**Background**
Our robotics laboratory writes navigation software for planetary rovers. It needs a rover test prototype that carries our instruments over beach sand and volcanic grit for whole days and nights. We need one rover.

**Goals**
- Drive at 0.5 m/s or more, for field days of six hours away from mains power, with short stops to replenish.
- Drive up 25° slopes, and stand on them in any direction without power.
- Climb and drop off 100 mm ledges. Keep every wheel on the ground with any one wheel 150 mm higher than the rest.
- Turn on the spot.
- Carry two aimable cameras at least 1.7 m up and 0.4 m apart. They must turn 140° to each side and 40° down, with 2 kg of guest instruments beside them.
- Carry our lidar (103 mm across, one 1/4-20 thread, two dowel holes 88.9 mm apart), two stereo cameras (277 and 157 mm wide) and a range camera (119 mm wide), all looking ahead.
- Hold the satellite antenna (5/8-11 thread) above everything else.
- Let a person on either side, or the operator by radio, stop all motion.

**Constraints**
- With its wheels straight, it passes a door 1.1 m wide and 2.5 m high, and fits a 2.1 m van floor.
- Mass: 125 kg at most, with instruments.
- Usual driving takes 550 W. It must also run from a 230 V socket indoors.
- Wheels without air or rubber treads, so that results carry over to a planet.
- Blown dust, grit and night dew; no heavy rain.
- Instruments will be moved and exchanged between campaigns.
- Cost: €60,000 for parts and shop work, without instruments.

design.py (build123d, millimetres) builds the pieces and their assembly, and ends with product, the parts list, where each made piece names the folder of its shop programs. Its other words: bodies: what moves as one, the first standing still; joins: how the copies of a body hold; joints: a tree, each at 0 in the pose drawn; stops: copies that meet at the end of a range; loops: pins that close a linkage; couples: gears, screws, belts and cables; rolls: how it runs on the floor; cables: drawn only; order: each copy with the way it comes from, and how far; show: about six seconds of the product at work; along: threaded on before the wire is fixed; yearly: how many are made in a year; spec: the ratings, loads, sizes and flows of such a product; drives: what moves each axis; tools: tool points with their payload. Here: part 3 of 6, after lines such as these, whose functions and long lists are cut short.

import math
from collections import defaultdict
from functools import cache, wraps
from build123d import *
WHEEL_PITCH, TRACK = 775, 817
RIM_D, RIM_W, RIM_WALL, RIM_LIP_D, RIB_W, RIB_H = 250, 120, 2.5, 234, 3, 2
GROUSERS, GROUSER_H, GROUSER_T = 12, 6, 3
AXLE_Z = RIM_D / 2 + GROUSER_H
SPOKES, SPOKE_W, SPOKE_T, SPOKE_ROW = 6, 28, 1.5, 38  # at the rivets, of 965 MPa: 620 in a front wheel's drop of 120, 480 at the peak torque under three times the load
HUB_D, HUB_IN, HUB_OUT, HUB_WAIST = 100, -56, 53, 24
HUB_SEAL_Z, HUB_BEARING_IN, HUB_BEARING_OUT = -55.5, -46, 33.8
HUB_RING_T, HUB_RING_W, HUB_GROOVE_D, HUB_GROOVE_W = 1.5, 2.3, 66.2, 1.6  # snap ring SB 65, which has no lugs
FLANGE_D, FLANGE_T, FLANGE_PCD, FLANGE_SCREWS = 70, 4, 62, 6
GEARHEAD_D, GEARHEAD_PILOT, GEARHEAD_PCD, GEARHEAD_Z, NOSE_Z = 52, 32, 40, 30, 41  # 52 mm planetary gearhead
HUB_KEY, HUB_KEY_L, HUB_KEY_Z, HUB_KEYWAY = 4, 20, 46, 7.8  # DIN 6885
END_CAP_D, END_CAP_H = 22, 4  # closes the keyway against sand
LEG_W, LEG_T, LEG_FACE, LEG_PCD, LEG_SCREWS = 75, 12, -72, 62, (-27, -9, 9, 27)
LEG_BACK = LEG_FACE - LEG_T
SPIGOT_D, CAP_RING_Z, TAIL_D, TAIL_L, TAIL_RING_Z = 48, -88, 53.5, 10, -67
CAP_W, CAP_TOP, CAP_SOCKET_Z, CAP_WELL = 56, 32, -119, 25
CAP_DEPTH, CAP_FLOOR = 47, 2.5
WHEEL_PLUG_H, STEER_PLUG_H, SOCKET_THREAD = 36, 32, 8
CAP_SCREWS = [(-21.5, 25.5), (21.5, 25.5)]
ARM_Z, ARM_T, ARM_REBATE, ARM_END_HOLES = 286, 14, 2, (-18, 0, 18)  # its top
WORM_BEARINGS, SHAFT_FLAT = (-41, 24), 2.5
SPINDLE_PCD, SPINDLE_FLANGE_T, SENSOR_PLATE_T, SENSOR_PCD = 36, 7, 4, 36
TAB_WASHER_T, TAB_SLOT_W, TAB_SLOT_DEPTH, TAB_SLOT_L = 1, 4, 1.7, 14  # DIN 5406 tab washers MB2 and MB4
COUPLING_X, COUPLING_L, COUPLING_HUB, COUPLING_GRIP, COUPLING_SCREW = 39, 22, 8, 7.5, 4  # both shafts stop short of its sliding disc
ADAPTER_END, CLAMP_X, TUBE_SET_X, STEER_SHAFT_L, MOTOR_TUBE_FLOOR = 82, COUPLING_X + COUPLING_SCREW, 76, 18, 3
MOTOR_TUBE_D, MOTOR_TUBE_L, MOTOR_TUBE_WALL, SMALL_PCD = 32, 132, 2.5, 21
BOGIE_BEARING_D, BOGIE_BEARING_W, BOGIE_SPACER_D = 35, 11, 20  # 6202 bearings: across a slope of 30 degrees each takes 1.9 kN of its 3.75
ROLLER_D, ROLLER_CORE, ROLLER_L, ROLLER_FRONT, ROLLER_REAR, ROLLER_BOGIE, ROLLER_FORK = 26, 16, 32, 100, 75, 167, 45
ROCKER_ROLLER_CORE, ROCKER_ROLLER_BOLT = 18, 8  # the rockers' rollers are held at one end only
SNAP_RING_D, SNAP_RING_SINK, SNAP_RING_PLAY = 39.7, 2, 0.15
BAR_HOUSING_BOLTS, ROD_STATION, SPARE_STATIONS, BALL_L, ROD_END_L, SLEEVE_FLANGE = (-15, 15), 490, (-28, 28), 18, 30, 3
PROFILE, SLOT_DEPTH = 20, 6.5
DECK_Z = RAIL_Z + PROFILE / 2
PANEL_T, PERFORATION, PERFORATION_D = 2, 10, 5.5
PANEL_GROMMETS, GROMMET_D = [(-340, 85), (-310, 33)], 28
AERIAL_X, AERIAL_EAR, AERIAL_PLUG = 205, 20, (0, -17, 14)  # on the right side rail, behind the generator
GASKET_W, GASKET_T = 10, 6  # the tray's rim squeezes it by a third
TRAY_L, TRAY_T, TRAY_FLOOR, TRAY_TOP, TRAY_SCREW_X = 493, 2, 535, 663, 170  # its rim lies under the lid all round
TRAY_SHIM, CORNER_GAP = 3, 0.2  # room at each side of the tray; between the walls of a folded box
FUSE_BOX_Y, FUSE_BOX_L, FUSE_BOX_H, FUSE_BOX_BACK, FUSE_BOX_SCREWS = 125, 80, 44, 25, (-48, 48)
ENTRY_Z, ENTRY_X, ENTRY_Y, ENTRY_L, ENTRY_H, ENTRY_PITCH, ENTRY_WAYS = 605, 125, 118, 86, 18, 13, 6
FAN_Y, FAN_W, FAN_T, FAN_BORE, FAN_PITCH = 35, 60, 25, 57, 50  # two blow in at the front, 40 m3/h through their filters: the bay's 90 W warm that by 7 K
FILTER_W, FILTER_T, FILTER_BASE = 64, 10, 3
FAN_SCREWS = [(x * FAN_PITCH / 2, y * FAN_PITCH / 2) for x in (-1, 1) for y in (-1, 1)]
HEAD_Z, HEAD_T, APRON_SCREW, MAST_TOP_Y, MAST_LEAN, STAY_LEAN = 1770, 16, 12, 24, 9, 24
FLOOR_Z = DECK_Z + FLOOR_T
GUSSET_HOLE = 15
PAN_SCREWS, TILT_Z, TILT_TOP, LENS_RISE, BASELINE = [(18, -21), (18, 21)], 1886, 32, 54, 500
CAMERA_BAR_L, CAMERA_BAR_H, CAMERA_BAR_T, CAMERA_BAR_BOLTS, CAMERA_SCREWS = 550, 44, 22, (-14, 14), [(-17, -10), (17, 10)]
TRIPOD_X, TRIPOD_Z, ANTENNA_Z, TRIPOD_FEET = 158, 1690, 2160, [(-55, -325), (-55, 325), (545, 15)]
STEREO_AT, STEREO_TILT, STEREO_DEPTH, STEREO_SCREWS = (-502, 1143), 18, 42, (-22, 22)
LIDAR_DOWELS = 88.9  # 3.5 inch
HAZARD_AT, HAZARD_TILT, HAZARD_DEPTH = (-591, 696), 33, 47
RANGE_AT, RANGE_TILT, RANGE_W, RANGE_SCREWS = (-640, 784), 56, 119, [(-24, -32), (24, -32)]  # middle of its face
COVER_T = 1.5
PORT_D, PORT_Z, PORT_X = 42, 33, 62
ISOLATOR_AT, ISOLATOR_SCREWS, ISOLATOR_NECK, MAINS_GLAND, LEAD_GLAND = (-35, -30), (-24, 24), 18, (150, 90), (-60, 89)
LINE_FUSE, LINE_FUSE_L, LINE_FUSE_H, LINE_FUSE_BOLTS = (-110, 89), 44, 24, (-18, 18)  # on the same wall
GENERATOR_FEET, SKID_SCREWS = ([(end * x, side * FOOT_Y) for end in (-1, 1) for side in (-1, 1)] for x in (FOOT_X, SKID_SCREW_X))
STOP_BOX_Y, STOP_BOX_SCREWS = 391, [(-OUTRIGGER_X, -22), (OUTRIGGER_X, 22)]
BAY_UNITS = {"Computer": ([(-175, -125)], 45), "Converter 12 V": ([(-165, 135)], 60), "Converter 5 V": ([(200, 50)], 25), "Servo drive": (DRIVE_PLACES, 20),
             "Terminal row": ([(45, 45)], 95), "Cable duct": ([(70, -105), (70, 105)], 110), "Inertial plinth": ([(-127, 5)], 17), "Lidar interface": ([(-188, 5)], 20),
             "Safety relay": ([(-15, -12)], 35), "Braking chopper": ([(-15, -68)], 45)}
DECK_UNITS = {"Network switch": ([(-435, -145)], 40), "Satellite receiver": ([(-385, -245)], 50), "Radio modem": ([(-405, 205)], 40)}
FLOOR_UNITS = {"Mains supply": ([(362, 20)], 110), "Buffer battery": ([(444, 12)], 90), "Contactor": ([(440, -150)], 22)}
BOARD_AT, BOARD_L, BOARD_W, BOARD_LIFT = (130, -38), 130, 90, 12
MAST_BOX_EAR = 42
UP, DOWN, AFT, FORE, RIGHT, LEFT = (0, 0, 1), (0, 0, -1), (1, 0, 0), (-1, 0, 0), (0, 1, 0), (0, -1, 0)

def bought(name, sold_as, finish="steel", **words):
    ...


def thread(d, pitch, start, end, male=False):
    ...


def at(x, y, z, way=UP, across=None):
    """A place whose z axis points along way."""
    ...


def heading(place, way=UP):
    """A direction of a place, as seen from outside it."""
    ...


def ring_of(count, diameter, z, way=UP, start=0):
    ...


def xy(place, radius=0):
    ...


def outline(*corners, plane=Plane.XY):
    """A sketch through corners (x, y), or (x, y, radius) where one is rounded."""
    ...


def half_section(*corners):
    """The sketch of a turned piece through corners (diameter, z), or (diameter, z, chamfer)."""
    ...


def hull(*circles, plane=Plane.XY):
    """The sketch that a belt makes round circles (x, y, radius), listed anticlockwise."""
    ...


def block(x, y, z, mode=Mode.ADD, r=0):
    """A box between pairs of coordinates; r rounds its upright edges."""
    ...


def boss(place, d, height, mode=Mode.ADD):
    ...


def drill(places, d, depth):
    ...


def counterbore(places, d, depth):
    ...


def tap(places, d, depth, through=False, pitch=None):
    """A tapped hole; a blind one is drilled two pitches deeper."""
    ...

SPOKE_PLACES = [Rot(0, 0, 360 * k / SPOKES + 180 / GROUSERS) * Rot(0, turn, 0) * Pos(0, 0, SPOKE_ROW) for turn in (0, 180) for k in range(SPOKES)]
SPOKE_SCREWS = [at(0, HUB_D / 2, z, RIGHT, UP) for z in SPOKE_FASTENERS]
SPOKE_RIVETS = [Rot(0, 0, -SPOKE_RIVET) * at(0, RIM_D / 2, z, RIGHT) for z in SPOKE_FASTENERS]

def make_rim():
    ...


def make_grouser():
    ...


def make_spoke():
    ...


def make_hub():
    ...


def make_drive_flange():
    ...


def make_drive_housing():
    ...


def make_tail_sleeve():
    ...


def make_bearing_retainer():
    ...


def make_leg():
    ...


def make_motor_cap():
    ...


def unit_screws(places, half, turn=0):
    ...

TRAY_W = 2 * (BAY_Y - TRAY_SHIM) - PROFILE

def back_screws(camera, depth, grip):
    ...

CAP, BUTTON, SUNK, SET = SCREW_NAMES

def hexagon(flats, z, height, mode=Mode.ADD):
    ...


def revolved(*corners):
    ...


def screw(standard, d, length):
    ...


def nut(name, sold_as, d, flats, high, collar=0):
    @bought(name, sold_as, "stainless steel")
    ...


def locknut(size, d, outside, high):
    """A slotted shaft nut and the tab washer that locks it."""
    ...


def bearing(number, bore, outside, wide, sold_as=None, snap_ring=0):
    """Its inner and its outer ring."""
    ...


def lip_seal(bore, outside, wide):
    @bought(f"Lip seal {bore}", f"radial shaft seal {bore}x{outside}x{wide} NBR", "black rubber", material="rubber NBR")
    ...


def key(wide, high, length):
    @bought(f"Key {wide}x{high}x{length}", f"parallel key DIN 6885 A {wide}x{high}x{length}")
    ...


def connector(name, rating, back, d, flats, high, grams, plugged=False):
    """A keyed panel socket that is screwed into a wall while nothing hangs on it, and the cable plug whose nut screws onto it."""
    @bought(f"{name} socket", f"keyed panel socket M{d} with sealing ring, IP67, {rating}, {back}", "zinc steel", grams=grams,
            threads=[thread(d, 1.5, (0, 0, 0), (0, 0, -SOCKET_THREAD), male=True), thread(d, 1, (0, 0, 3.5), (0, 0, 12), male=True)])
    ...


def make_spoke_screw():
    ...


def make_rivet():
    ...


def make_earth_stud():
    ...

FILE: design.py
@bought("Ring terminal", "serrated ring terminal M4 for 1.5 mm2", "brass", material="brass C260")
def make_ring_terminal():
    with BuildPart() as terminal:
        extrude(hull((0, 0, 4), (9, 0, 2)), 0.8)
        boss(at(8, 0, 2.1, AFT), 4, 7)
        drill([Pos(0, 0, 0.8)], 4.3, 0.8)
    return terminal.part


@bought("End cap", f"sealing end cap {END_CAP_D} x {END_CAP_H} NBR", "black rubber", material="rubber NBR")
def make_end_cap():
    return revolved((END_CAP_D - 3, 0), (END_CAP_D, 0, 0.5), (END_CAP_D, END_CAP_H), (0, END_CAP_H), (0, END_CAP_H - 1), (END_CAP_D - 3, END_CAP_H - 1))


@bought("Washer M6", "ISO7089 M6", "stainless steel")
def make_washer():
    return revolved((6.4, 0), (12, 0), (12, 1.6), (6.4, 1.6))


@bought("Toothed washer", "serrated earthing washer DIN 6798 A M5", "stainless steel", material="stainless spring steel 301")
def make_toothed_washer():
    return revolved((5.3, 0), (10, 0), (10, 1), (5.3, 1))


@bought("Shim", f"slotted shim {TRAY_SHIM} mm for M5", "stainless steel", material="stainless steel 304")
def make_shim():
    with BuildPart() as shim:
        block((-9, 5.5), (-10, 10), (0, TRAY_SHIM), r=1)
        extrude(hull((0, 0, 2.75), (-10, 0, 2.75)), TRAY_SHIM, mode=Mode.SUBTRACT)
    return shim.part


@bought("Snap ring", f"internal snap ring SB 65, {HUB_RING_W} x {HUB_RING_T}, without lugs", "blackened steel", material="spring steel", flexible=True)
def make_snap_ring():
    bore = HUB_GROOVE_D - 2 * HUB_RING_W
    with BuildPart() as ring:
        revolve(half_section((bore, 0), (HUB_GROOVE_D, 0), (HUB_GROOVE_D, HUB_RING_T), (bore, HUB_RING_T)), Axis.Z, 345)
    return ring.part


@bought("Lid gasket", f"self-adhesive closed-cell EPDM foam strip {GASKET_W} x {GASKET_T}", "black rubber", material="foam")
def make_lid_gasket():
    length, width = TRAY_L + GASKET_W - TRAY_T, TRAY_W + 2 * TRAY_SHIM - 1
    with BuildPart() as gasket:
        with BuildSketch():
            Rectangle(length, width)
            Rectangle(length - 2 * GASKET_W, width - 2 * GASKET_W, mode=Mode.SUBTRACT)
        extrude(amount=-GASKET_T)
    return gasket.part


@cache
def o_ring(bore):
    @bought(f"O-ring {bore}", f"ORING {bore}x1.5", "black rubber", material="rubber NBR")
    def make_o_ring():
        with BuildPart() as ring:
            Torus(bore / 2 + 0.75, 0.75)
        return ring.part
    return make_o_ring


@bought("Slot nut", "slot nut M5 for slot 6, with a spring ball that keeps it where it is put", "zinc steel")
def make_slot_nut():
    half = [(2.9, -0.6), (2.9, -1.8), (5.4, -1.8), (5.4, -3), (2.7, -5.7)]
    with BuildPart() as piece:  # z = 0 is the profile's face
        extrude(outline(*half, *[(-y, z) for y, z in reversed(half)], plane=Plane.YZ), 6, both=True)
        with Locations((4.3, 0, 1.2 - SLOT_DEPTH)):
            Sphere(1.2)
        tap([Pos(0, 0, -0.6)], 5, 5.1, through=True)
    return piece.part


GUSSET_FACES = [at(GUSSET_HOLE, 0, 0, RIGHT), at(0, GUSSET_HOLE, 0, AFT)]


@bought("Corner bracket", "corner bracket 25 x 25 for 20 mm profile", "aluminium", material="aluminium A380")
def make_corner_bracket():
    with BuildPart() as bracket:
        extrude(outline((0, 0), (25, 0), (25, 3), (3, 25), (0, 25)), 9, both=True)
        block((3, 25), (3, 25), (-6.5, 6.5), Mode.SUBTRACT)
        drill([p * Pos(0, 0, 3) for p in GUSSET_FACES], 5.5, 3)
    return bracket.part


@bought("Standoff", f"STANDOFF M3x{BOARD_LIFT}", "zinc steel")
def make_standoff():
    return revolved((3, 0), (4.2, 0), (4.2, BOARD_LIFT), (3, BOARD_LIFT))


BUFFER = f"rubber buffer {ROLLER_D} x {ROLLER_L} on a bonded steel sleeve"


@bought("Stop roller", BUFFER, "black rubber", material="rubber NR", grams=12)
def make_stop_roller():
    return revolved((ROLLER_CORE, 1), (ROLLER_D, 1, 1), (ROLLER_D, ROLLER_L - 1, 1), (ROLLER_CORE, ROLLER_L - 1))


@bought("Stop roller sleeve", BUFFER, "zinc steel", grams=43)
def make_stop_roller_sleeve():
    return revolved((6.2, 0), (ROLLER_CORE, 0), (ROLLER_CORE, ROLLER_L), (6.2, ROLLER_L))


ROCKER_BUFFER = f"{BUFFER} of {ROCKER_ROLLER_CORE}, for M{ROCKER_ROLLER_BOLT}"

@bought("Rocker roller", ROCKER_BUFFER, "black rubber", material="rubber NR", grams=10)
def make_rocker_roller():
    return revolved((ROCKER_ROLLER_CORE, 1), (ROLLER_D, 1, 1), (ROLLER_D, ROLLER_L - 1, 1), (ROCKER_ROLLER_CORE, ROLLER_L - 1))


@bought("Rocker roller sleeve", ROCKER_BUFFER, "zinc steel", grams=51)
def make_rocker_roller_sleeve():
    bore = ROCKER_ROLLER_BOLT + 0.2
    return revolved((bore, 0), (ROCKER_ROLLER_CORE, 0), (ROCKER_ROLLER_CORE, ROLLER_L), (bore, ROLLER_L))


@cache
def grommet(sheet):
    @bought(f"Grommet {sheet} mm", f"grommet for a {GROMMET_D} mm hole in {sheet} mm sheet", "black rubber", material="rubber EPDM")
    def make_grommet():
        return revolved((23, -1.5), (GROMMET_D + 2, -1.5), (GROMMET_D + 2, 0), (GROMMET_D, 0), (GROMMET_D, sheet), (GROMMET_D + 5, sheet), (GROMMET_D + 5, sheet + 2), (23, sheet + 2))
    return make_grommet


@cache
def cable_entry(*holes):
    """Each way grips a cable of its own size; one without a cable stays shut."""
    sizes = "+".join(str(d) for d in holes if d)

    @bought(f"Cable entry {sizes}", f"split cable entry grommet, six ways, inserts {sizes} mm", "black rubber", material="rubber EPDM")
    def make_cable_entry():
        with BuildPart() as entry:
            for grow, z, high in ((8, 0, 3), (0, -TRAY_T, TRAY_T), (2, -TRAY_T - 1.5, 1.5)):
                with BuildSketch(Plane.XY.offset(z)):
                    SlotOverall(ENTRY_L + grow, ENTRY_H + grow)
                extrude(amount=high)
            for way, d in enumerate(holes):
                if d:
                    drill([Pos((way - (ENTRY_WAYS - 1) / 2) * ENTRY_PITCH, 0, 3)], d, TRAY_T + 4.5)
        return entry.part
    return make_cable_entry


@bought("Vent", "snap-in filter vent 42 mm", "#4a4a4c plastic", material="PA6")
def make_vent():
    with BuildPart() as vent:
        revolve(half_section((0, 1), (PORT_D + 2, 1), (PORT_D + 2, 0), (PORT_D, 0), (PORT_D, -COVER_T), (PORT_D + 0.8, -COVER_T), (PORT_D - 1, -6), (PORT_D - 3, -6), (PORT_D - 3, 0), (0, 0)), Axis.Z)
        with BuildSketch():
            for y in range(-15, 16, 5):
                with Locations((0, y)):
                    Rectangle(round(2 * math.sqrt(18.5 ** 2 - (abs(y) + 1) ** 2)), 2)
        extrude(amount=1, mode=Mode.SUBTRACT)
    return vent.part


@bought("Bay fan", "axial fan 12 V 3 W, 60 x 60 x 25, 60 m3/h, IP68", "black plastic", grams=90)
def make_bay_fan():
    side = FAN_W / 2
    with BuildPart() as fan:
        block((-side, side), (-side, side), (-FAN_T, 0), r=4)
        drill([Pos()], FAN_BORE, FAN_T)
        boss(Pos(0, 0, -FAN_T), 30, FAN_T - 2)
        with Locations((0, 0, 1.5 - FAN_T)), PolarLocations(0, 2, 0, 180):
            Box(FAN_W - 1, 3, 3)
        drill([Pos(x, y) for x, y in FAN_SCREWS], 4.5, FAN_T)
    return fan.part


@bought("Air filter", "fan filter 60 mm with finger guard, dust mat and snap-on grille", "black plastic", grams=15)
def make_air_filter():
    side = FILTER_W / 2
    with BuildPart() as guard:  # the mat behind the grille is changed from under the deck
        block((-side, side), (-side, side), (0, FILTER_T), r=4)
        boss(Pos(), FAN_BORE, FILTER_T - 1.5, Mode.SUBTRACT)
        with BuildSketch(Plane.XY.offset(FILTER_T)):
            for y in range(-24, 25, 6):
                with Locations((0, y)):
                    Rectangle(round(2 * math.sqrt(28 ** 2 - (abs(y) + 2.25) ** 2)), 4.5)
        extrude(amount=-1.5, mode=Mode.SUBTRACT)
        drill([Pos(x, y, FILTER_BASE) for x, y in FAN_SCREWS], 4.5, FILTER_BASE)
        counterbore([Pos(x, y, FILTER_T) for x, y in FAN_SCREWS], 8.5, FILTER_T - FILTER_BASE)
    return guard.part


# ---------------------------------------------------------------- bought units

WHEEL_MOTOR = "brushless motor 24 V 150 W, 42 x 56 mm, with 126:1 planetary gearhead 52 mm 30 N m, 45 N m peak, flat power-off brake 24 V 0.3 N m and encoder, all wired to one keyed header"
STEER_MOTOR = "DC motor 24 V 60 W, 26 mm, with 21:1 planetary gearhead, encoder and a lead of 110 mm"
STEER_SENSOR = "absolute angle encoder 5 V, analogue output"
POTENTIOMETER = "potentiometer 5k, conductive plastic, sealed"
ROD_END = "high-misalignment rod end M6, female"
PAN_TILT = "pan-tilt unit 24 V 13 W, two stepper motors with worm gears, encoders and home sensors"
GENERATOR = "petrol inverter generator 230 V 1000 W with earthed socket and breaker"
LIDAR = "lidar, 16 beams, 12 V 8 W"
ANTENNA = "GNSS antenna with 5/8-11 thread"
STOP_BOX = "emergency stop button in its box, latching, two NC contacts"
ISOLATOR = "sealed isolator switch 32 V 150 A with removable red key"
FUSE_BOX = "sealed panel fuse box 32 V 125 A with gasket, twenty blade fuses"
GEARHEAD_END, WHEEL_MOTOR_END, BRAKE_END, ENCODER_END = -78.5, -134.5, -148.5, -153.5  # from the gearhead's face
HEADER_Y, HEADER_H, INNER_PLUG, INNER_PLUG_SEAT = 13, 4, (16, 7, 9), 0.5  # on the back of the brake
STEM_D, STEM_GRIP, STEM_L, STEM_HEAD = 9, 5, 17, (16, 6)  # the steering motor's inner plug
STEM_Z = 5 - SOCKET_THREAD + STEM_GRIP  # its tip, from the tube's end
STEER_MOTOR_L, STEER_SENSOR_H = 96, 25


@bought("Wheel motor", WHEEL_MOTOR, "black paint", grams=1160)
def make_wheel_motor():
    pilot = GEARHEAD_PILOT - 0.05
    with BuildPart() as motor:
        revolve(half_section((12.1, 3), (pilot, 3), (pilot, 0), (GEARHEAD_D, 0), (GEARHEAD_D, GEARHEAD_END), (42, GEARHEAD_END), (42, WHEEL_MOTOR_END), (0, WHEEL_MOTOR_END),
                             (0, -15), (20.2, -15), (20.2, -11), (12.1, -11)), Axis.Z)
        tap(ring_of(4, GEARHEAD_PCD, 0, start=45), 5, 10)
    return motor.part


@bought("Wheel brake", WHEEL_MOTOR, "zinc steel", grams=80)
def make_wheel_brake():
    return revolved((0, WHEEL_MOTOR_END), (39, WHEEL_MOTOR_END), (39, BRAKE_END), (0, BRAKE_END))  # springs close it


def inner_plug(height, mode=Mode.ADD):
    """One cut corner keys it."""
    x, y = INNER_PLUG[0] / 2, INNER_PLUG[1] / 2
    extrude(outline((-x, HEADER_Y - y), (x - 2, HEADER_Y - y), (x, HEADER_Y - y + 2), (x, HEADER_Y + y), (-x, HEADER_Y + y), plane=Plane.XY.offset(BRAKE_END - INNER_PLUG_SEAT)), -height, mode=mode)


@bought("Wheel encoder", WHEEL_MOTOR, "black plastic", grams=15)
def make_wheel_encoder():
    x, y = INNER_PLUG[0] / 2 + 1, INNER_PLUG[1] / 2 + 1
    with BuildPart() as encoder:  # with the unit's header
        boss(Pos(0, 0, ENCODER_END), 18, BRAKE_END - ENCODER_END)
        block((-x, x), (HEADER_Y - y, HEADER_Y + y), (BRAKE_END - HEADER_H, BRAKE_END))
        inner_plug(HEADER_H, Mode.SUBTRACT)
    return encoder.part


@bought("Wheel inner plug", "keyed crimp plug, 3 x 20 A and 9 signal contacts", "white plastic", grams=3)
def make_wheel_inner_plug():
    with BuildPart() as piece:  # the cap's floor keeps it in
        inner_plug(INNER_PLUG[2])
    return piece.part


@bought("Steering inner plug", "keyed angled crimp plug, 2 x 6 A and 6 signal contacts", "white plastic", grams=3)
def make_steering_inner_plug():
    wide, high = STEM_HEAD
    return revolved((0, 0), (STEM_D, 0, 0.5), (STEM_D, -STEM_L), (wide, -STEM_L), (wide, -STEM_L - high, 1), (0, -STEM_L - high))


@bought("Wheel motor shaft", WHEEL_MOTOR, grams=50)
def make_wheel_motor_shaft():
    with BuildPart() as shaft:
        revolve(half_section((0, -14.95), (20, -14.95), (20, -11.05), (11.99, -11.05), (11.99, 28, 0.5), (0, 28)), Axis.Z)
        with BuildSketch(Plane((6, 0, HUB_KEY_Z - GEARHEAD_Z), x_dir=UP, z_dir=AFT)):
            SlotOverall(HUB_KEY_L, HUB_KEY)
        extrude(amount=-2.5, mode=Mode.SUBTRACT)
    return shaft.part


@bought("Steering motor", STEER_MOTOR, "black paint", grams=265)
def make_steering_motor():
    with BuildPart() as motor:
        revolve(half_section((6.1, 2), (11.95, 2), (11.95, 0), (26, 0), (26, -87), (20, -87), (20, -STEER_MOTOR_L), (0, -STEER_MOTOR_L), (0, -10), (6.1, -10)), Axis.Z)
        tap(ring_of(3, SMALL_PCD, 0, start=180), 3, 6.5)
    return motor.part


@bought("Steering motor shaft", STEER_MOTOR, grams=6)
def make_steering_motor_shaft():
    with BuildPart() as shaft:
        revolve(half_section((0, -9.9), (6, -9.9), (6, STEER_SHAFT_L, 0.4), (0, STEER_SHAFT_L)), Axis.Z)
        block((-3, -SHAFT_FLAT), (-3, 3), (7, STEER_SHAFT_L), Mode.SUBTRACT)
    return shaft.part


COUPLING_SCREWS = [at(9.5, 0, z, AFT) for z in (COUPLING_SCREW, COUPLING_L - COUPLING_SCREW)]


@bought("Coupling", "Oldham coupling 19 x 22, 2.25 N m, bores 6, for set screws", "aluminium", grams=14)
def make_coupling():
    half = [(0, COUPLING_HUB), (6.02, COUPLING_HUB), (6.02, 0), (19, 0), (19, COUPLING_HUB), (17, COUPLING_HUB)]
    with BuildPart() as coupling:  # two hubs and a solid disc
        revolve(half_section(*half, *[(d, COUPLING_L - z) for d, z in reversed(half)]), Axis.Z)
        tap(COUPLING_SCREWS, 4, 7.5, through=True)
    return coupling.part


def sensor_shaft(inside, outside, blade):
    with BuildPart() as shaft:
        boss(Pos(0, 0, outside), 6, inside - outside)
        block((-2.8, 2.8), (-0.97, 0.97), (blade, outside))
    return shaft.part


@bought("Steering sensor", STEER_SENSOR, "#1f63b8 paint", grams=85)
def make_steering_sensor():
    with BuildPart() as sensor:
        revolve(half_section((6.1, 0), (56, 0), (56, 4), (47, 4), (47, STEER_SENSOR_H, 1.5), (0, STEER_SENSOR_H), (0, 12), (6.1, 12)), Axis.Z)
        with Locations((0, 0, 4)), PolarLocations(25.8, 8, 22.5):  # the screws of its flange
            Cylinder(1.9, 4)
        boss(gland_at := at(22, 0, 15, AFT), 11, 12)
        with BuildSketch(Plane(gland_at * Pos(0, 0, 5))):
            RegularPolygon(6.5, 6, major_radius=False)
        extrude(amount=5)
        tap(ring_of(2, SENSOR_PCD, 0, DOWN), 3, 6)
    return sensor.part


@bought("Steering sensor shaft", STEER_SENSOR, grams=3)
def make_steering_sensor_shaft():
    return sensor_shaft(11.9, -0.5, -4)


@bought("Potentiometer", POTENTIOMETER, "#e8431c plastic", grams=28, threads=[thread(10, 0.75, (0, 0, 0), (0, 0, -9), male=True)])
def make_potentiometer():
    return revolved((6.1, -9), (10, -9), (10, 0), (27, 0), (27, 20, 2), (0, 20), (0, 10), (6.1, 10))


@bought("Potentiometer shaft", POTENTIOMETER, grams=4)
def make_potentiometer_shaft():
    return sensor_shaft(9.9, -10.5, -14)


@bought("Rod end", ROD_END, "zinc steel", grams=22)
def make_rod_end():
    with BuildPart() as eye:  # the bolt lies along z, the rod along x
        Cylinder(11, 7)
        with BuildSketch(Plane.YZ.offset(8)):
            Circle(3.5)
        with BuildSketch(Plane.YZ.offset(18)):
            Circle(5.5)
        loft()
        boss(at(18, 0, 0, AFT), 11, ROD_END_L - 18)
        Sphere(8.03, mode=Mode.SUBTRACT)
        tap([at(ROD_END_L, 0, 0, AFT)], 6, 12)
    return eye.part


@bought("Rod end ball", ROD_END, grams=10)
def make_rod_end_ball():
    with BuildPart() as ball:
        Sphere(8, rotation=(0, 0, 45))
        Cylinder(4.2, BALL_L)
        Hole(3.02)
    return ball.part


PAN_BASE = HEAD_Z + HEAD_T - TILT_Z


def stepper(x, z):
    """A motor whose stack is cut back at the corners between its end plates."""
    corners = ((-1, -1), (1, -1), (1, 1), (-1, 1))
    for start, length, radius in ((0, 10, 5), (10, 24, 11), (34, 10, 5)):
        extrude(outline(*[(y * 20, z + h * 20, radius) for y, h in corners], plane=Plane.YZ.offset(x + start)), length)


def sunk_heads(spots, d):
    """The heads of a bought unit's own screws, each in its counterbore."""
    for spot in spots:
        boss(spot * Pos(0, 0, -2), d + 1, 2, Mode.SUBTRACT)
        boss(spot * Pos(0, 0, -2), d, 1.6)
        extrude(outline(*[xy(p) for p in ring_of(6, d / 2, 0)], plane=Plane(spot)), -1.8, mode=Mode.SUBTRACT)


@bought("Pan base", PAN_TILT, "black paint", grams=650)
def make_pan_base():
    with BuildPart() as base:  # the origin lies on the tilt axis
        block((-26, 28), (-30, 30), (PAN_BASE, -54), r=2)
        stepper(28, PAN_BASE + 23)
        boss(Pos(0, 0, -74), 24.1, 20, Mode.SUBTRACT)
        sunk_heads([at(-26, y, PAN_BASE + z, FORE) for y in (-23, 3) for z in (8, 39)], 6)
        sunk_heads([at(-26, y, PAN_BASE + 8, FORE) for y in (-12, 20)], 4)
        tap([at(x, y, PAN_BASE, DOWN) for x, y in PAN_SCREWS], 6, 12)
    return base.part


@bought("Pan yoke", PAN_TILT, "black paint", grams=570)
def make_pan_yoke():
    with BuildPart() as yoke:
        extrude(hull((0, 0, 20), (-20, -53.5, 0), (20, -53.5, 0), plane=Plane.XZ), 20.5, both=True)
        stepper(20, -31)
        boss(Pos(0, 0, -73.9), 24, 21)
        boss(at(0, -21, 0, RIGHT), 12.1, 42, Mode.SUBTRACT)
        sunk_heads([at(-20, y, z, FORE) for y in (-14, 14) for z in (-46, -12)], 6)
    return yoke.part


@bought("Tilt bracket", PAN_TILT, "black paint", grams=140)
def make_tilt_bracket():
    with BuildPart() as bracket:
        extrude(hull((0, 0, 12), (14, TILT_TOP, 0), (-22, TILT_TOP, 0), plane=Plane.XZ), 27, both=True)
        block((-30, 30), (-21, 21), (-20, TILT_TOP - 8), Mode.SUBTRACT)
        boss(at(0, -21, 0, RIGHT), 12, 42)
        sunk_heads([at(0, side * 27, 0, (0, side, 0)) for side in (-1, 1)], 7)
        tap([Pos(-4, y, TILT_TOP) for y in CAMERA_BAR_BOLTS], 4, 8, through=True)
    return bracket.part


@bought("Mast camera", "camera 1280 x 960 with C-mount lens, 12 V 3 W", "black paint", grams=170)
def make_mast_camera():
    with BuildPart() as camera:
        block((-22, 22), (-14.5, 14.5), (-58, 0), r=2)
        revolve(half_section((0, 0), (30, 0), (30, 26, 1), (24, 26), (22, 23), (0, 23)), Axis.Z)
        tap([Pos(x, y) for x, y in CAMERA_SCREWS], 3, 8)
    return camera.part


def seam(x, y, z, r):
    """The joint between two shells of a case that is 2x wide and 2y high."""
    with BuildSketch(Plane.XY.offset(z), mode=Mode.PRIVATE) as band:
        Rectangle(2 * x + 2, 2 * y + 2)
        RectangleRounded(2 * x - 1, 2 * y - 1, r, mode=Mode.SUBTRACT)
    extrude(band.sketch, 0.8, mode=Mode.SUBTRACT)


def stereo_camera(length, height, depth, lenses, lamp):
    with BuildPart() as camera:
        extrude(outline(*[(y * height / 2, z * depth / 2, 3) for y, z in ((-1, -1), (1, -1), (1, 1), (-1, 1))], plane=Plane.YZ), length / 2, both=True)
        counterbore([Pos(x, 0, depth / 2) for x in lenses], 24, 4)
        counterbore([Pos(lamp, 8, depth / 2)], 5, 1)
        for z in (4 - depth / 2, depth / 2 - 5):
            seam(length / 2, height / 2, z, 0.5)
        tap(back_screws(Pos(), depth, 0), 3, 8)
    return camera.part


@bought("Wide stereo camera", "stereo camera, three lenses 120 apart, 12 V 4 W", "#c9a56a paint", grams=505)
def make_wide_stereo_camera():
    return stereo_camera(277, 37, STEREO_DEPTH, (-120, 0, 120), 60)


@bought("Hazard camera", "stereo camera 1024 x 768, baseline 120, 12 V 2.5 W", "#c9a56a paint", grams=342)
def make_hazard_camera():
    return stereo_camera(157, 36, HAZARD_DEPTH, (-60, 60), 0)


@bought("Range camera", "time-of-flight camera 176 x 144, 12 V 12 W", "black paint", grams=750)
def make_range_camera():
    with BuildPart() as camera:
        block((-RANGE_W / 2, RANGE_W / 2), (-37.5, 37.5), (-69, 0), r=5)
        for x, wide, high in ((-40, 24, 58), (0, 42, 36), (40, 24, 58)):
            block((x - wide / 2, x + wide / 2), (-high / 2, high / 2), (-1.5, 0), Mode.SUBTRACT)
        for z in (-61, -12):
            seam(RANGE_W / 2, 37.5, z, 4.5)
        for side in (-1, 1):  # the grooves of its extruded body
            for y in (-31, 30):
                block(sorted((side * (RANGE_W / 2 - 1), side * RANGE_W / 2)), (y, y + 1), (-61, -12), Mode.SUBTRACT)
        tap([at(side * RANGE_W / 2, y, z, (side, 0, 0)) for side in (-1, 1) for y, z in RANGE_SCREWS], 4, 8)
    return camera.part


@bought("Lidar", LIDAR, "aluminium", grams=780)
def make_lidar():
    with BuildPart() as lidar:
        revolve(half_section((0, 0), (103, 0, 1.5), (103, 23), (90, 23), (90, 55), (103, 55), (103, 69, 2), (0, 72)), Axis.Z)
        boss(at(48, 0, 12, AFT), 11, 14)
        tap([at(0, 0, 0, DOWN)], 6.35, 9.5, pitch=1.27)  # 1/4-20 UNC
        counterbore(ring_of(2, LIDAR_DOWELS, 0, DOWN), 4, 5.5)
    return lidar.part


@bought("Lidar window", LIDAR, "black plastic", grams=50)
def make_lidar_window():
    return revolved((90, 23), (101, 23), (101, 55), (90, 55))


@bought("Lidar screw", "cap screw 1/4-20 UNC x 5/8", "stainless steel", threads=[thread(6.35, 1.27, (0, 0, 0), (0, 0, -15.9), male=True)])
def make_lidar_screw():
    with BuildPart() as fastener:
        revolve(half_section((0, -15.9), (6.35, -15.9, 0.6), (6.35, 0), (9.5, 0), (9.5, 6.35, 0.6), (0, 6.35)), Axis.Z)
        hexagon(4.76, 6.35, -3, Mode.SUBTRACT)
    return fastener.part


GENERATOR_ROWS = [(20, 216, 428, 40), (45, 238, 448, 48), (110, 242, 451, 50), (200, 240, 447, 50), (270, 228, 432, 52), (315, 196, 398, 55), (336, 140, 330, 52)]  # height, width, length, corner
GENERATOR_ENDS = [((-93, 93), y, (68, 308)) for y in ((-240, -180), (190, 240))]
GENERATOR_SOCKET, FUEL_CAP_Y = (35, 231, 235), 160


@cache
def generator_case():
    with BuildPart() as case:
        for z, wide, length, corner in GENERATOR_ROWS:
            with BuildSketch(Plane.XY.offset(z)):
                RectangleRounded(wide, length, corner)
        loft()
    return case.part


@bought("Generator", GENERATOR, "#d42a1e plastic", grams=14400)
def make_generator():
    with BuildPart() as handle:
        extrude(outline((-165, 320), (-120, 385, 45), (95, 385, 45), (132, 320), plane=Plane.YZ), 27, both=True)
        fillet([e for e in handle.edges() if abs(e.center().X) > 26 and e.center().Z > 325], 11)
        extrude(outline((-92, 338, 9), (-84, 361, 12), (68, 361, 12), (76, 338, 9), plane=Plane.YZ), 30, both=True, mode=Mode.SUBTRACT)
    with BuildPart() as generator:
        add(generator_case())
        add(handle.part)
        for end in GENERATOR_ENDS:
            block(*end, Mode.SUBTRACT)
        with BuildSketch(Plane.YZ.offset(-125)):  # the seam of the service cover, and its louvres
            with Locations((15, 165)):
                RectangleRounded(300, 190, 20)
                RectangleRounded(295, 185, 17.5, mode=Mode.SUBTRACT)
            with Locations((125, 140)), GridLocations(0, 14, 1, 6):
                SlotOverall(44, 6)
        extrude(amount=8, mode=Mode.SUBTRACT)
        block((-125, -103), (-203, -175), (142, 171), Mode.SUBTRACT)  # the recess beside it
        with BuildSketch(Plane.XY.offset(51)):  # the seam of the base pan
            Rectangle(260, 470)
            RectangleRounded(236, 445, 46, mode=Mode.SUBTRACT)
        extrude(amount=2.5, mode=Mode.SUBTRACT)
        boss(Pos(0, FUEL_CAP_Y, 300), 50, 45)
        for x, y in GENERATOR_FEET:
            boss(Pos(x, y), 40, 21)
        tap([at(x, y, 0, DOWN) for x, y in GENERATOR_FEET], 6, 14)
    return generator.part


@bought("Generator grille", GENERATOR, "#45474b plastic", grams=250)
def make_generator_grille():
    with BuildPart() as grille:
        add(generator_case())
        block(*GENERATOR_ENDS[0], Mode.INTERSECT)
        for k in range(9):
            block((-55, 55), (-240, -220), (85 + 14 * k, 91 + 14 * k), Mode.SUBTRACT)
        boss(at(45, -240, 245, RIGHT), 30, 35, Mode.SUBTRACT)  # exhaust
        for head in [at(x, y, z, LEFT) for x in (-80, 80) for y, z in ((-217, 80), (-197, 292))]:  # its four screws
            boss(head, 12, 25, Mode.SUBTRACT)
            boss(head, 8, 2.5)
    return grille.part


@bought("Generator panel", GENERATOR, "#45474b plastic", grams=250)
def make_generator_panel():
    x, y, z = GENERATOR_SOCKET
    with BuildPart() as panel:
        add(generator_case())
        block(*GENERATOR_ENDS[1], Mode.INTERSECT)
        boss(at(x, y, z, LEFT), 48, 20)
        boss(at(x, y, z, LEFT), 38, 6, Mode.SUBTRACT)
        boss(at(-x, y - 4, z + 20, LEFT), 24, 20)
    return panel.part


@bought("Mains plug", "earthed mains plug 230 V 16 A with 30 mA residual-current breaker", "black plastic", grams=45)
def make_mains_plug():
    return revolved((0, 0), (38, 0, 1), (38, 16), (16, 40), (0, 40))


@cache
def tie(name, sold_as, finish, wide, *inside):
    """A band drawn tight through corners (x, y, radius) round a member and its cables; z runs along the member."""
    @bought(name, sold_as, finish, material="PA6", flexible=True)
    def make_tie():
        with BuildPart() as band:
            extrude(hull(*[(x, y, r + 1) for x, y, r in inside]), wide / 2, both=True)
            extrude(hull(*inside), wide, both=True, mode=Mode.SUBTRACT)
        return band.part
    return make_tie


@bought("Fuel cap", GENERATOR, "black plastic", grams=100)
def make_fuel_cap():
    with BuildPart() as cap:
        revolve(half_section((0, 345), (56, 345), (56, 370, 5), (16, 370), (16, 380, 2), (0, 380)), Axis.Z)
    return cap.part


def tripod_leg(k):
    """The place of a leg's hinge, with z down the leg, and its length to the middle of its foot."""
    foot = Vector(*TRIPOD_FEET[k], (FLOOR_Z if k == 2 else DECK_Z + PANEL_T) + 18) - Vector(TRIPOD_X, 0, TRIPOD_Z)
    hinge = Vector(foot.X, foot.Y, 0).normalized() * 34 + Vector(0, 0, -12)
    return at(*hinge, foot - hinge), (foot - hinge).length


@bought("Tripod", "tripod with raised centre column and 5/8-11 stud", "black paint", grams=2300, threads=[thread(15.9, 2.31, (0, 0, ANTENNA_Z - TRIPOD_Z), (0, 0, ANTENNA_Z - TRIPOD_Z + 16), male=True)])
def make_tripod():
    top = ANTENNA_Z - TRIPOD_Z
    with BuildPart() as tripod:
        revolve(half_section((0, -50), (28, -50), (28, -25), (70, -25, 5), (70, 12, 5), (44, 16), (44, 45, 3), (26, 45), (26, top - 14), (44, top - 6), (44, top), (15.9, top), (15.9, top + 16, 1), (0, top + 16)), Axis.Z)
        for k in range(3):
            hinge, length = tripod_leg(k)
            leg = [(0, -8), (34, -8, 6), (34, 60), (28, 60), (28, 90), (36, 90, 3), (36, 335, 3), (26, 335), (26, 425), (35, 425, 4), (35, 470, 4), (21, 470), (21, 725), (30, 725, 4), (30, 765, 4), (17, 765), (17, length), (0, length)]
            with BuildPart(mode=Mode.PRIVATE) as tube:
                revolve(half_section(*leg), Axis.Z)
            add(hinge * tube.part)
            sole = Pos((hinge * Pos(0, 0, length)).position) * Pos(0, 0, -18)
            with Locations(sole):
                Cone(14, 11, 27, align=(Align.CENTER, Align.CENTER, Align.MIN))
            tap([sole * at(0, 0, 0, DOWN)], 5, 12)
    return tripod.part


ANTENNA_PLUG = (30, -30, 20)


@bought("Antenna base", ANTENNA, "black plastic", grams=250)
def make_antenna_base():
    with BuildPart() as base:
        revolve(half_section((0, 0), (42, 0), (48, 16), (104, 42), (0, 42)), Axis.Z)
        boss(Pos(*ANTENNA_PLUG), 13, 21)
        tap([at(0, 0, 0, DOWN)], 15.9, 19, pitch=2.31)  # 5/8-11 UNC
    return base.part


@bought("Antenna dome", ANTENNA, "white plastic", grams=390)
def make_antenna_dome():
    with BuildPart() as dome:
        with BuildSketch(Plane.XZ):
            with BuildLine():
                Polyline((0, 98), (0, 42), (52, 42), (82.5, 63), (82.5, 69))
                TangentArc((0, 98), (82.5, 69), tangent=(1, 0))
            make_face()
        revolve(axis=Axis.Z)
    return dome.part


def stop_box_shell(z):
    block((-39, 39), (-34, 34), z, r=5)
    counterbore([Pos(x, y, 60) for x, y in STOP_BOX_SCREWS], 11, 57)


@bought("Stop box base", STOP_BOX, "black plastic", grams=70)
def make_stop_box_base():
    with BuildPart() as base:
        stop_box_shell((0, 16))
        drill([Pos(x, y, 3) for x, y in STOP_BOX_SCREWS], 5.5, 3)
    return base.part


@bought("Stop box lid", STOP_BOX, "#f2c21c plastic", grams=70)
def make_stop_box_lid():
    with BuildPart() as lid:
        stop_box_shell((16, 54))
        boss(Pos(0, 0, 54), 29, 12)
    return lid.part


@bought("Stop button", STOP_BOX, "#f0401e plastic", grams=30)
def make_stop_button():
    return revolved((0, 66), (30, 66), (30, 76), (40, 79), (40, 99, 4), (0, 101))


@bought("Isolator", ISOLATOR, "black plastic", grams=130)
def make_isolator():
    with BuildPart() as switch:  # z = 0 is the underside of its bracket
        revolve(half_section((0, -40), (36, -40), (36, 0), (22, 0), (22, ISOLATOR_NECK), (0, ISOLATOR_NECK)), Axis.Z)
        block((-16, 16), (-32, 32), (-9, 0), r=8)
        tap([Pos(0, y) for y in ISOLATOR_SCREWS], 5, 9, through=True)
    return switch.part


@bought("Isolator key", ISOLATOR, "#f0401e plastic", grams=10)
def make_isolator_key():
    with BuildPart() as handle:
        boss(Pos(0, 0, ISOLATOR_NECK), 14, 12)
        extrude(outline(*[(x, ISOLATOR_NECK + z, r) for x, z, r in ((-10, 8, 0), (10, 8, 0), (10, 26, 4), (-10, 26, 4))], plane=Plane.XZ), 4, both=True)
    return handle.part


@bought("Line fuse", "blade fuse 32 V 20 A in a sealed holder with hinged cap", "black plastic", grams=30)
def make_line_fuse():
    with BuildPart() as holder:
        block((-LINE_FUSE_L / 2, LINE_FUSE_L / 2), (-10, 10), (0, LINE_FUSE_H), r=3)
        block((-6, 6), (LINE_FUSE_BOLTS[0] - 6, LINE_FUSE_BOLTS[1] + 6), (0, 3), r=4)
        drill([Pos(0, y, 3) for y in LINE_FUSE_BOLTS], 4.5, 3)
    return holder.part


def fuse_box_catches():
    """The barbs on the long sides of the fuse box, over which its lid snaps."""
    y = FUSE_BOX_H / 2
    return outline((-y - 0.6, 8), (y + 0.6, 8), (y, 12), (-y, 12), plane=Plane.YZ)


@bought("Fuse box", FUSE_BOX, "black plastic", grams=190)
def make_fuse_box():
    x, y = FUSE_BOX_L / 2, FUSE_BOX_H / 2
    with BuildPart() as case:  # z = 0 is the outside of the tray's rear wall
        block((-x, x), (-y, y), (-FUSE_BOX_BACK, 15), r=3)
        block((-x - 15, x + 15), (-y - 6, y + 6), (0, 3), r=5)
        extrude(fuse_box_catches(), 10, both=True)
        drill([Pos(along, 0, 3) for along in FUSE_BOX_SCREWS], 4.5, 3)
    return case.part


@bought("Fuse box lid", FUSE_BOX, "black plastic", grams=35)
def make_fuse_box_lid():
    x, y = FUSE_BOX_L / 2, FUSE_BOX_H / 2
    with BuildPart() as lid:  # comes off rearward under the deck
        block((-x - 2, x + 2), (-y - 2, y + 2), (3, 36), r=5)
        block((-x, x), (-y, y), (3, 34), Mode.SUBTRACT, r=3)
        extrude(fuse_box_catches(), 10.5, both=True, mode=Mode.SUBTRACT)
    return lid.part


@bought("Radio aerial", "dual-band whip aerial 868 MHz and 2.4 GHz on a two-hole foot", "black plastic", grams=90)
def make_radio_aerial():
    with BuildPart() as aerial:
        block((-AERIAL_EAR - 8, AERIAL_EAR + 8), (-9.5, 9.5), (0, 3), r=8)
        revolve(half_section((0, 0), (18, 0), (18, 28, 2), (10, 32), (6, 220, 1), (0, 220)), Axis.Z)
        boss(at(*AERIAL_PLUG, RIGHT), 9, 12)
        drill([Pos(x, 0, 3) for x in (-AERIAL_EAR, AERIAL_EAR)], 5.5, 3)
    return aerial.part


UNITS = {  # sold as, length, width, height, finish, grams
    "Computer": ("fanless computer 12 V 45 W with CAN, Ethernet, USB and FireWire", 117, 112, 52, "dark grey paint", 1100),
    "Converter 12 V": ("DC converter 24 V to 12 V 150 W", 150, 97, 38, "aluminium", 620),
    "Converter 5 V": ("DC converter 24 V to 5 V 25 W", 70, 50, 28, "aluminium", 160),
    "Servo drive": ("servo drive 24 V 10 A, 20 A peak, CANopen, with encoder input, brake output and safe torque off", 55, 62, 30, "dark blue paint", 130),
    "Terminal row": ("terminal blocks 32 V 125 A on a DIN rail", 210, 50, 48, "light grey plastic", 620),
    "Lidar interface": ("interface box of the lidar, fused 12 V and Ethernet", 60, 70, 26, "black plastic", 110),
    "Network switch": ("Ethernet switch 12 V 5 W", 110, 70, 30, "dark blue paint", 320),
    "Satellite receiver": ("RTK GNSS receiver 12 V 3 W", 150, 100, 50, "#e0b020 paint", 750),
    "Radio modem": ("long-range radio modem 12 V 8 W with aerial socket, and stop and reset contacts", 150, 120, 40, "white plastic", 520),
    "Mains supply": ("sealed fanless power supply IP67, 230 V to 27 V 800 W, current-limited, with fuse and earth stud", 300, 90, 45, "aluminium", 2600),
    "Buffer battery": ("sealed LiFePO4 battery 25.6 V 5 Ah, 100 A, with protection board, charge limiter, thermistor and fuse", 225, 66, 78, "black plastic", 1500),
    "Contactor": ("sealed DC contactor 135 A, coil 24 V 4 W, with mirror contact", 60, 40, 58, "black plastic", 380),
    "Safety relay": ("dual-channel safety relay 24 V 2 W with monitored reset, feedback input and three safety contacts", 98, 60, 23, "#e0b020 plastic", 190),
    "Braking chopper": ("shunt regulator 29 V with braking resistor 100 W, 600 W for 10 s", 110, 40, 45, "aluminium", 350)}


@cache
def unit(name):
    """A cased unit with two tapped holes underneath and a keyed plug strip on top."""
    sold_as, length, width, height, finish, grams = UNITS[name]
    half = {**BAY_UNITS, **DECK_UNITS, **FLOOR_UNITS}[name][1]

    @bought(name, sold_as, finish, grams=grams)
    def make_unit():
        with BuildPart() as case:
            block((-length / 2, length / 2), (-width / 2, width / 2), (0, height), r=3)
            block((4 - length / 2, length / 2 - 4), (-6, 6), (height, height + 6))
            tap([p * at(0, 0, 0, DOWN) for p in unit_screws([(0, 0)], half)], 5 if name in DECK_UNITS else 4, 9)
        return case.part
    return make_unit


@bought("Cable duct", "slotted cable duct 25 x 40", "light grey plastic", material="PVC")
def make_cable_duct():
    with BuildPart() as duct:
        block((-130, 130), (-12.5, 12.5), (0, 40))
        block((-130, 130), (-11, 11), (2, 40), Mode.SUBTRACT)
        with Locations((0, 0, 26)), GridLocations(12.5, 0, 20, 1):
            Box(6, 26, 30, mode=Mode.SUBTRACT)
        drill([p * Pos(0, 0, 2) for p in unit_screws([(0, 0)], BAY_UNITS["Cable duct"][1])], 4.5, 2)
    return duct.part


@bought("Inertial unit", "inertial measurement unit 5 V 1.5 W", "#e07820 paint", grams=55)
def make_inertial_unit():
    with BuildPart() as case:
        block((-22.5, 22.5), (-19.5, 19.5), (0, 22), r=2)
        drill([p * Pos(0, 0, 22) for p in unit_screws([(0, 0)], BAY_UNITS["Inertial plinth"][1])], 4.3, 22)
    return case.part


@cache
def mast_box(name, sold_as, depth, grams):
    @bought(name, sold_as, "white plastic", grams=grams)
    def make_mast_box():
        with BuildPart() as case:  # x runs up the mast
            block((-33, 33), (-30, 30), (0, depth), r=4)
            block((-MAST_BOX_EAR - 8, MAST_BOX_EAR + 8), (-10, 10), (0, 3), r=3)
            drill([Pos(x, 0, 3) for x in (-MAST_BOX_EAR, MAST_BOX_EAR)], 5.5, 3)
        return case.part
    return make_mast_box


# ---------------------------------------------------------------- where every copy goes, and in which order

# Every screw that has no lock nut goes in with medium thread lock; button screws up to 12 long are bought with a patch of it.
LOCK_NUTS = {d: nut(f"Lock nut M{d}", f"ISO10511 M{d}", d, *sizes) for d, sizes in {4: (7, 3.2, 1.5), 6: (10, 5.2, 1.8), 8: (13, 6.8, 2.4)}.items()}
places, bodies, joins, joints, couples, drives, stops, loops = defaultdict(list), {"frame": []}, [], [], [], [], [], []


def numbers(vector):
    return [round(v, 4) for v in vector]

class Bench:
    """A group that is built aside: its pieces are placed in its frame, and belong to its body unless another is named."""

    def __init__(self, name, body="frame", frame=Pos()):
        self.name, self.body, self.frame, self.steps = name, body, frame, []

    def copy(self, make, place, body=None):
        places[make.name].append(self.frame * place)
        name = f"{make.name}-{len(places[make.name])}"
        bodies.setdefault(body or self.body, []).append(name)
        return name

    def put(self, make, *spots, way=UP, travel=40, body=None, join=None, **words):
        """Copies come in from way, a direction of their own; those that come from one side share a step."""
        sides = defaultdict(list)
        names = [self.copy(make, spot, body) for spot in spots]
        for name, spot in zip(names, spots):
            sides[tuple(numbers(heading(self.frame * spot, way)))].append(name)
        self.steps += [{"put": group, "from": list(side), "travel": travel, **words} for side, group in sides.items()]
        joins.extend([name, *join] for name in names if join)
        return names[0]

    def unit(self, place, *parts, way=UP, travel=40):
        """The parts of one bought unit, each with its body, go in together."""
        names = [self.copy(make, place * offset, body) for make, body, offset in ((*part, Pos())[:3] for part in parts)]
        self.steps.append({"put": names, "from": numbers(heading(self.frame * place, way)), "travel": travel})
        return names

    def bearing(self, rings, place, inner, outer, seat_of, way=UP, travel=40):
        """A bearing, pressed into the piece named with retaining compound, which holds it when the sun widens the aluminium."""
        names = self.unit(place, (rings[0], inner), (rings[1], outer), way=way, travel=travel)
        joins.append([names[1], seat_of, "press"])
        return names

    def steer_in(self, make, spots, *moves):
        """Copies that come in side by side by several straight moves of their own, listed from their place outward."""
        self.steps.append({"put": [self.copy(make, spot) for spot in spots], "path": [numbers(heading(self.frame * spots[0], move)) for move in moves]})

    def roller(self, place, way=UP, rubber=make_stop_roller, sleeve=make_stop_roller_sleeve):
        return self.unit(place, (rubber, None), (sleeve, None), way=way)[0]

    def screws(self, standard, d, length, spots, body=None):
        return self.put(screw(standard, d, length), *spots, travel=length + 2, body=body)

    def bolt(self, d, length, spot, grip, standard=BUTTON, path=()):
        """A screw with a self-locking nut; path: the moves by which a nut leaves a box, from its place outward."""
        self.screws(standard, d, length, [spot])
        self.put(LOCK_NUTS[d], spot * at(0, 0, -grip, DOWN), travel=length - grip + 2)
        if path:
            self.steps[-1] = {"put": self.steps[-1]["put"], "path": [list(move) for move in path]}

    def lock(self, pair, place, body=None):
        """A tab washer at that place, and its shaft nut."""
        for make, z in zip(pair, (0, TAB_WASHER_T)):
            self.put(make, place * Pos(0, 0, z), travel=20, body=body)

    def earth(self, place, sheet, t):
        """A stud of its own, clinched into the bare sheet from the face at place, with its terminal and nut."""
        self.put(make_earth_stud, place, way=DOWN, travel=15, join=(sheet, "press"))
        self.put(make_ring_terminal, place * Pos(0, 0, t), travel=15)
        self.put(LOCK_NUTS[4], place * Pos(0, 0, t + 0.8), travel=15)

    def to_slot(self, member, faces, grip, standard=BUTTON):
        """Screws through grip into slot nuts, which are slid into the member before it is fitted."""
        member.slot_nuts["put"] += [member.copy(make_slot_nut, at(*(self.frame * face).position, heading(self.frame * face), member.slot_nuts["from"])) for face in faces]
        self.screws(standard, 5, next(n for n in (8, 10, 12, 16, 20, 25) if n >= grip + 5), [face * Pos(0, 0, grip) for face in faces])

    def fit(self, group, way, travel=60):
        self.steps.append({"put": group, "from": numbers(heading(self.frame, way)), "travel": travel})

    def order(self, groups):
        """Its steps; the groups that they need are added to groups."""
        steps = []
        for step in self.steps:
            if isinstance(group := step["put"], Bench):
                inner = group.order(groups)
                if len(inner) > 1:
                    groups.append({"group": group.name, "steps": inner})
                step = {**step, "put": [f"@{group.name}"] if len(inner) > 1 else inner[0]["put"]}
            if step["put"]:
                steps.append(step if steps else {"put": step["put"]})
        return steps


def member(make, place, along, length):
    """A length of slotted profile, as a group with the slot nuts that it will need."""
    bench = Bench(f"{make.name} {len(places[make.name]) + 1}".lower())
    bench.put(make, place)
    bench.slot_nuts = {"put": [], "from": numbers(heading(place, along)), "travel": length + 20}
    bench.steps.append(bench.slot_nuts)
    return bench


def hinge(name, on, moves, place, way=UP, **words):
    joints.append({"name": name, "type": "hinge", "on": on, "moves": moves, "at": numbers(place.position), "axis": numbers(heading(place, way)), **words})


FLIP = Rot(0, 180, 0)
PIVOT_BEARING, WORM_BEARING = bearing("6004", 20, 42, 12, "ball bearing 6004-2RS 20x42x12"), bearing("6000", 10, 26, 8)
BOGIE_BEARING = bearing("6202", 15, BOGIE_BEARING_D, BOGIE_BEARING_W, "ball bearing 6202-2RS NR 15x35x11 with snap ring", SNAP_RING_D)
KM4, KM2 = locknut(4, 20, 32, 6), locknut(2, 15, 25, 5)
WHEEL_CONNECTOR = connector("Wheel motor", "3 x 20 A and 9 signal contacts", "with a lead of 120 mm", 16, 19, WHEEL_PLUG_H, 22)
STEER_CONNECTOR = connector("Steering motor", "2 x 6 A and 6 signal contacts", "plugged at its back too", 12, 15, STEER_PLUG_H, 13, plugged=True)
SIDES = {"left": -1, "right": 1}
wheels = {}  # the frame of each wheel, and the body that carries it


def inboard(side, x, z):
    """A frame over a wheel's middle whose y runs inboard."""
    return Pos(x, side * TRACK / 2, z) * Rot(0, 0, 90 + 90 * side)


def wheel_drive(label, carrier, frame):
    wheel = f"{label} wheel"
    hub = Bench(f"{label} hub", wheel, frame)
    band = hub.put(make_rim, Pos())
    hub.put(make_grouser, *[Rot(0, 0, 360 * k / GROUSERS) * at(-GROUSER_T / 2, RIM_D / 2, 0, AFT, DOWN) for k in range(GROUSERS)], way=RIGHT, travel=15, join=(band, "weld"))  # TIG stitches, 25 clear of the lips
    drum = hub.put(make_hub, Pos(), travel=RIM_W + 10)  # on a centring jig
    for p in SPOKE_PLACES:
        hub.steer_in(make_spoke, [p], (-9, 0, 0), (0, 0, 2 * SPOKE_W))
    for p in SPOKE_PLACES:
        hub.steer_in(make_spoke_screw, [p * q * Pos(0, 0, SPOKE_T) for q in SPOKE_SCREWS], (0, 0, 9), (2 * SPOKE_W, 0, 0))
    hub.put(make_rivet, *[p * q for p in SPOKE_PLACES for q in SPOKE_RIVETS], travel=12)
    hub.bearing(bearing("6810", 50, 65, 7, "ball bearing 6810-2RS 50x65x7"), Pos(0, 0, HUB_BEARING_OUT), carrier, wheel, drum, DOWN, 110)
    hub.put(make_snap_ring, Pos(0, 0, HUB_BEARING_OUT - HUB_RING_T), way=DOWN, travel=110, join=(drum, "snap"))
    inner, _ = hub.bearing(bearing("6812", 60, 78, 10, "ball bearing 6812-2RS 60x78x10"), Pos(0, 0, HUB_BEARING_IN), carrier, wheel, drum, DOWN)
    hub.put(lip_seal(60, 78, 9), Pos(0, 0, HUB_SEAL_Z), way=DOWN, join=(drum, "press"))

    gearmotor = Bench(f"{label} gearmotor", carrier, frame)
    *motor, _, header = gearmotor.unit(Pos(0, 0, GEARHEAD_Z), (make_wheel_motor, carrier), (make_wheel_motor_shaft, wheel), (make_wheel_brake, carrier), (make_wheel_encoder, carrier))
    gearmotor.put(key(HUB_KEY, HUB_KEY, HUB_KEY_L), Pos(3.5, 0, HUB_KEY_Z), way=AFT, travel=20, body=wheel)
    tail = Bench(f"{label} tail sleeve", carrier, frame)
    tail.put(make_tail_sleeve, Pos())
    tail.put(o_ring(45), Pos(0, 0, CAP_RING_Z), way=DOWN, travel=10)
    tail.put(o_ring(51), Pos(0, 0, TAIL_RING_Z), travel=10)

    drive = Bench(f"{label} drive", carrier, frame)
    joins.append([inner, drive.put(make_drive_housing, Pos()), "press"])  # a close sliding fit on which the ring floats
    drive.fit(gearmotor, DOWN, 140)
    drive.fit(tail, DOWN, 55)
    drive.fit(hub, UP, 130)
    drive.put(make_bearing_retainer, Pos(0, 0, NOSE_Z))
    drive.screws(BUTTON, 5, 20, ring_of(4, GEARHEAD_PCD, NOSE_Z + 2, start=45))
    flange = drive.put(make_drive_flange, Pos(), body=wheel)
    drive.put(make_end_cap, Pos(0, 0, HUB_OUT + FLANGE_T), travel=10, body=wheel, join=(flange, "press"))
    drive.screws(BUTTON, 4, 10, ring_of(FLANGE_SCREWS, FLANGE_PCD, HUB_OUT + FLANGE_T), wheel)
    hinge(wheel, carrier, wheel, frame, (0, 0, -1 if "left" in label else 1))
    drives.append({"joint": wheel, "by": motor, "rated": 20, "peak": 45, "speed": 276, "brake": True})  # the motor gives 0.21 N m, 0.48 at its peak, and the gearhead passes on 75 per cent; 0.63 m/s at the grousers
    wheels[label] = frame, carrier
    return drive, header


def add_leg(bench, arm):
    """Screws a leg under the arm at that place, and gives the frame of its wheel."""
    axle = arm * Pos(0, 0, AXLE_Z - ARM_Z) * Rot(90, 0, 0)
    bench.put(make_leg, axle, way=LEFT)
    bench.screws(CAP, 5, 20, [arm * Pos(x, LEG_T / 2 - LEG_FACE) for x in LEG_SCREWS])
    return axle


def add_wheel(bench, label, axle):
    """The cap gets its socket on the bench; its lead is plugged in with the cap held 70 off, and lies in one turn once that is on."""
    drive, header = wheel_drive(label, bench.body, bench.frame * axle)
    bench.fit(drive, heading(axle), 200)
    bench.screws(CAP, 5, 16, [axle * p for p in ring_of(4, LEG_PCD, LEG_BACK + 5.5, DOWN)])
    cap, socket = Bench(f"{label} motor cap", bench.body, bench.frame * axle), at(0, CAP_TOP, CAP_SOCKET_Z, RIGHT)
    cap.put(make_motor_cap, Pos())
    cap.put(WHEEL_CONNECTOR[0], socket, travel=14)
    bench.put(make_wheel_inner_plug, axle * Pos(0, 0, GEARHEAD_Z), way=DOWN, travel=10, join=(header, "press"))  # held by its contact springs
    bench.fit(cap, heading(axle, DOWN), CAP_DEPTH + 5)
    bench.screws(CAP, 4, 30, [axle * at(x, y, LEG_BACK - CAP_DEPTH + CAP_WELL, DOWN) for x, y in CAP_SCREWS])
    bench.put(WHEEL_CONNECTOR[1], axle * socket, travel=14)
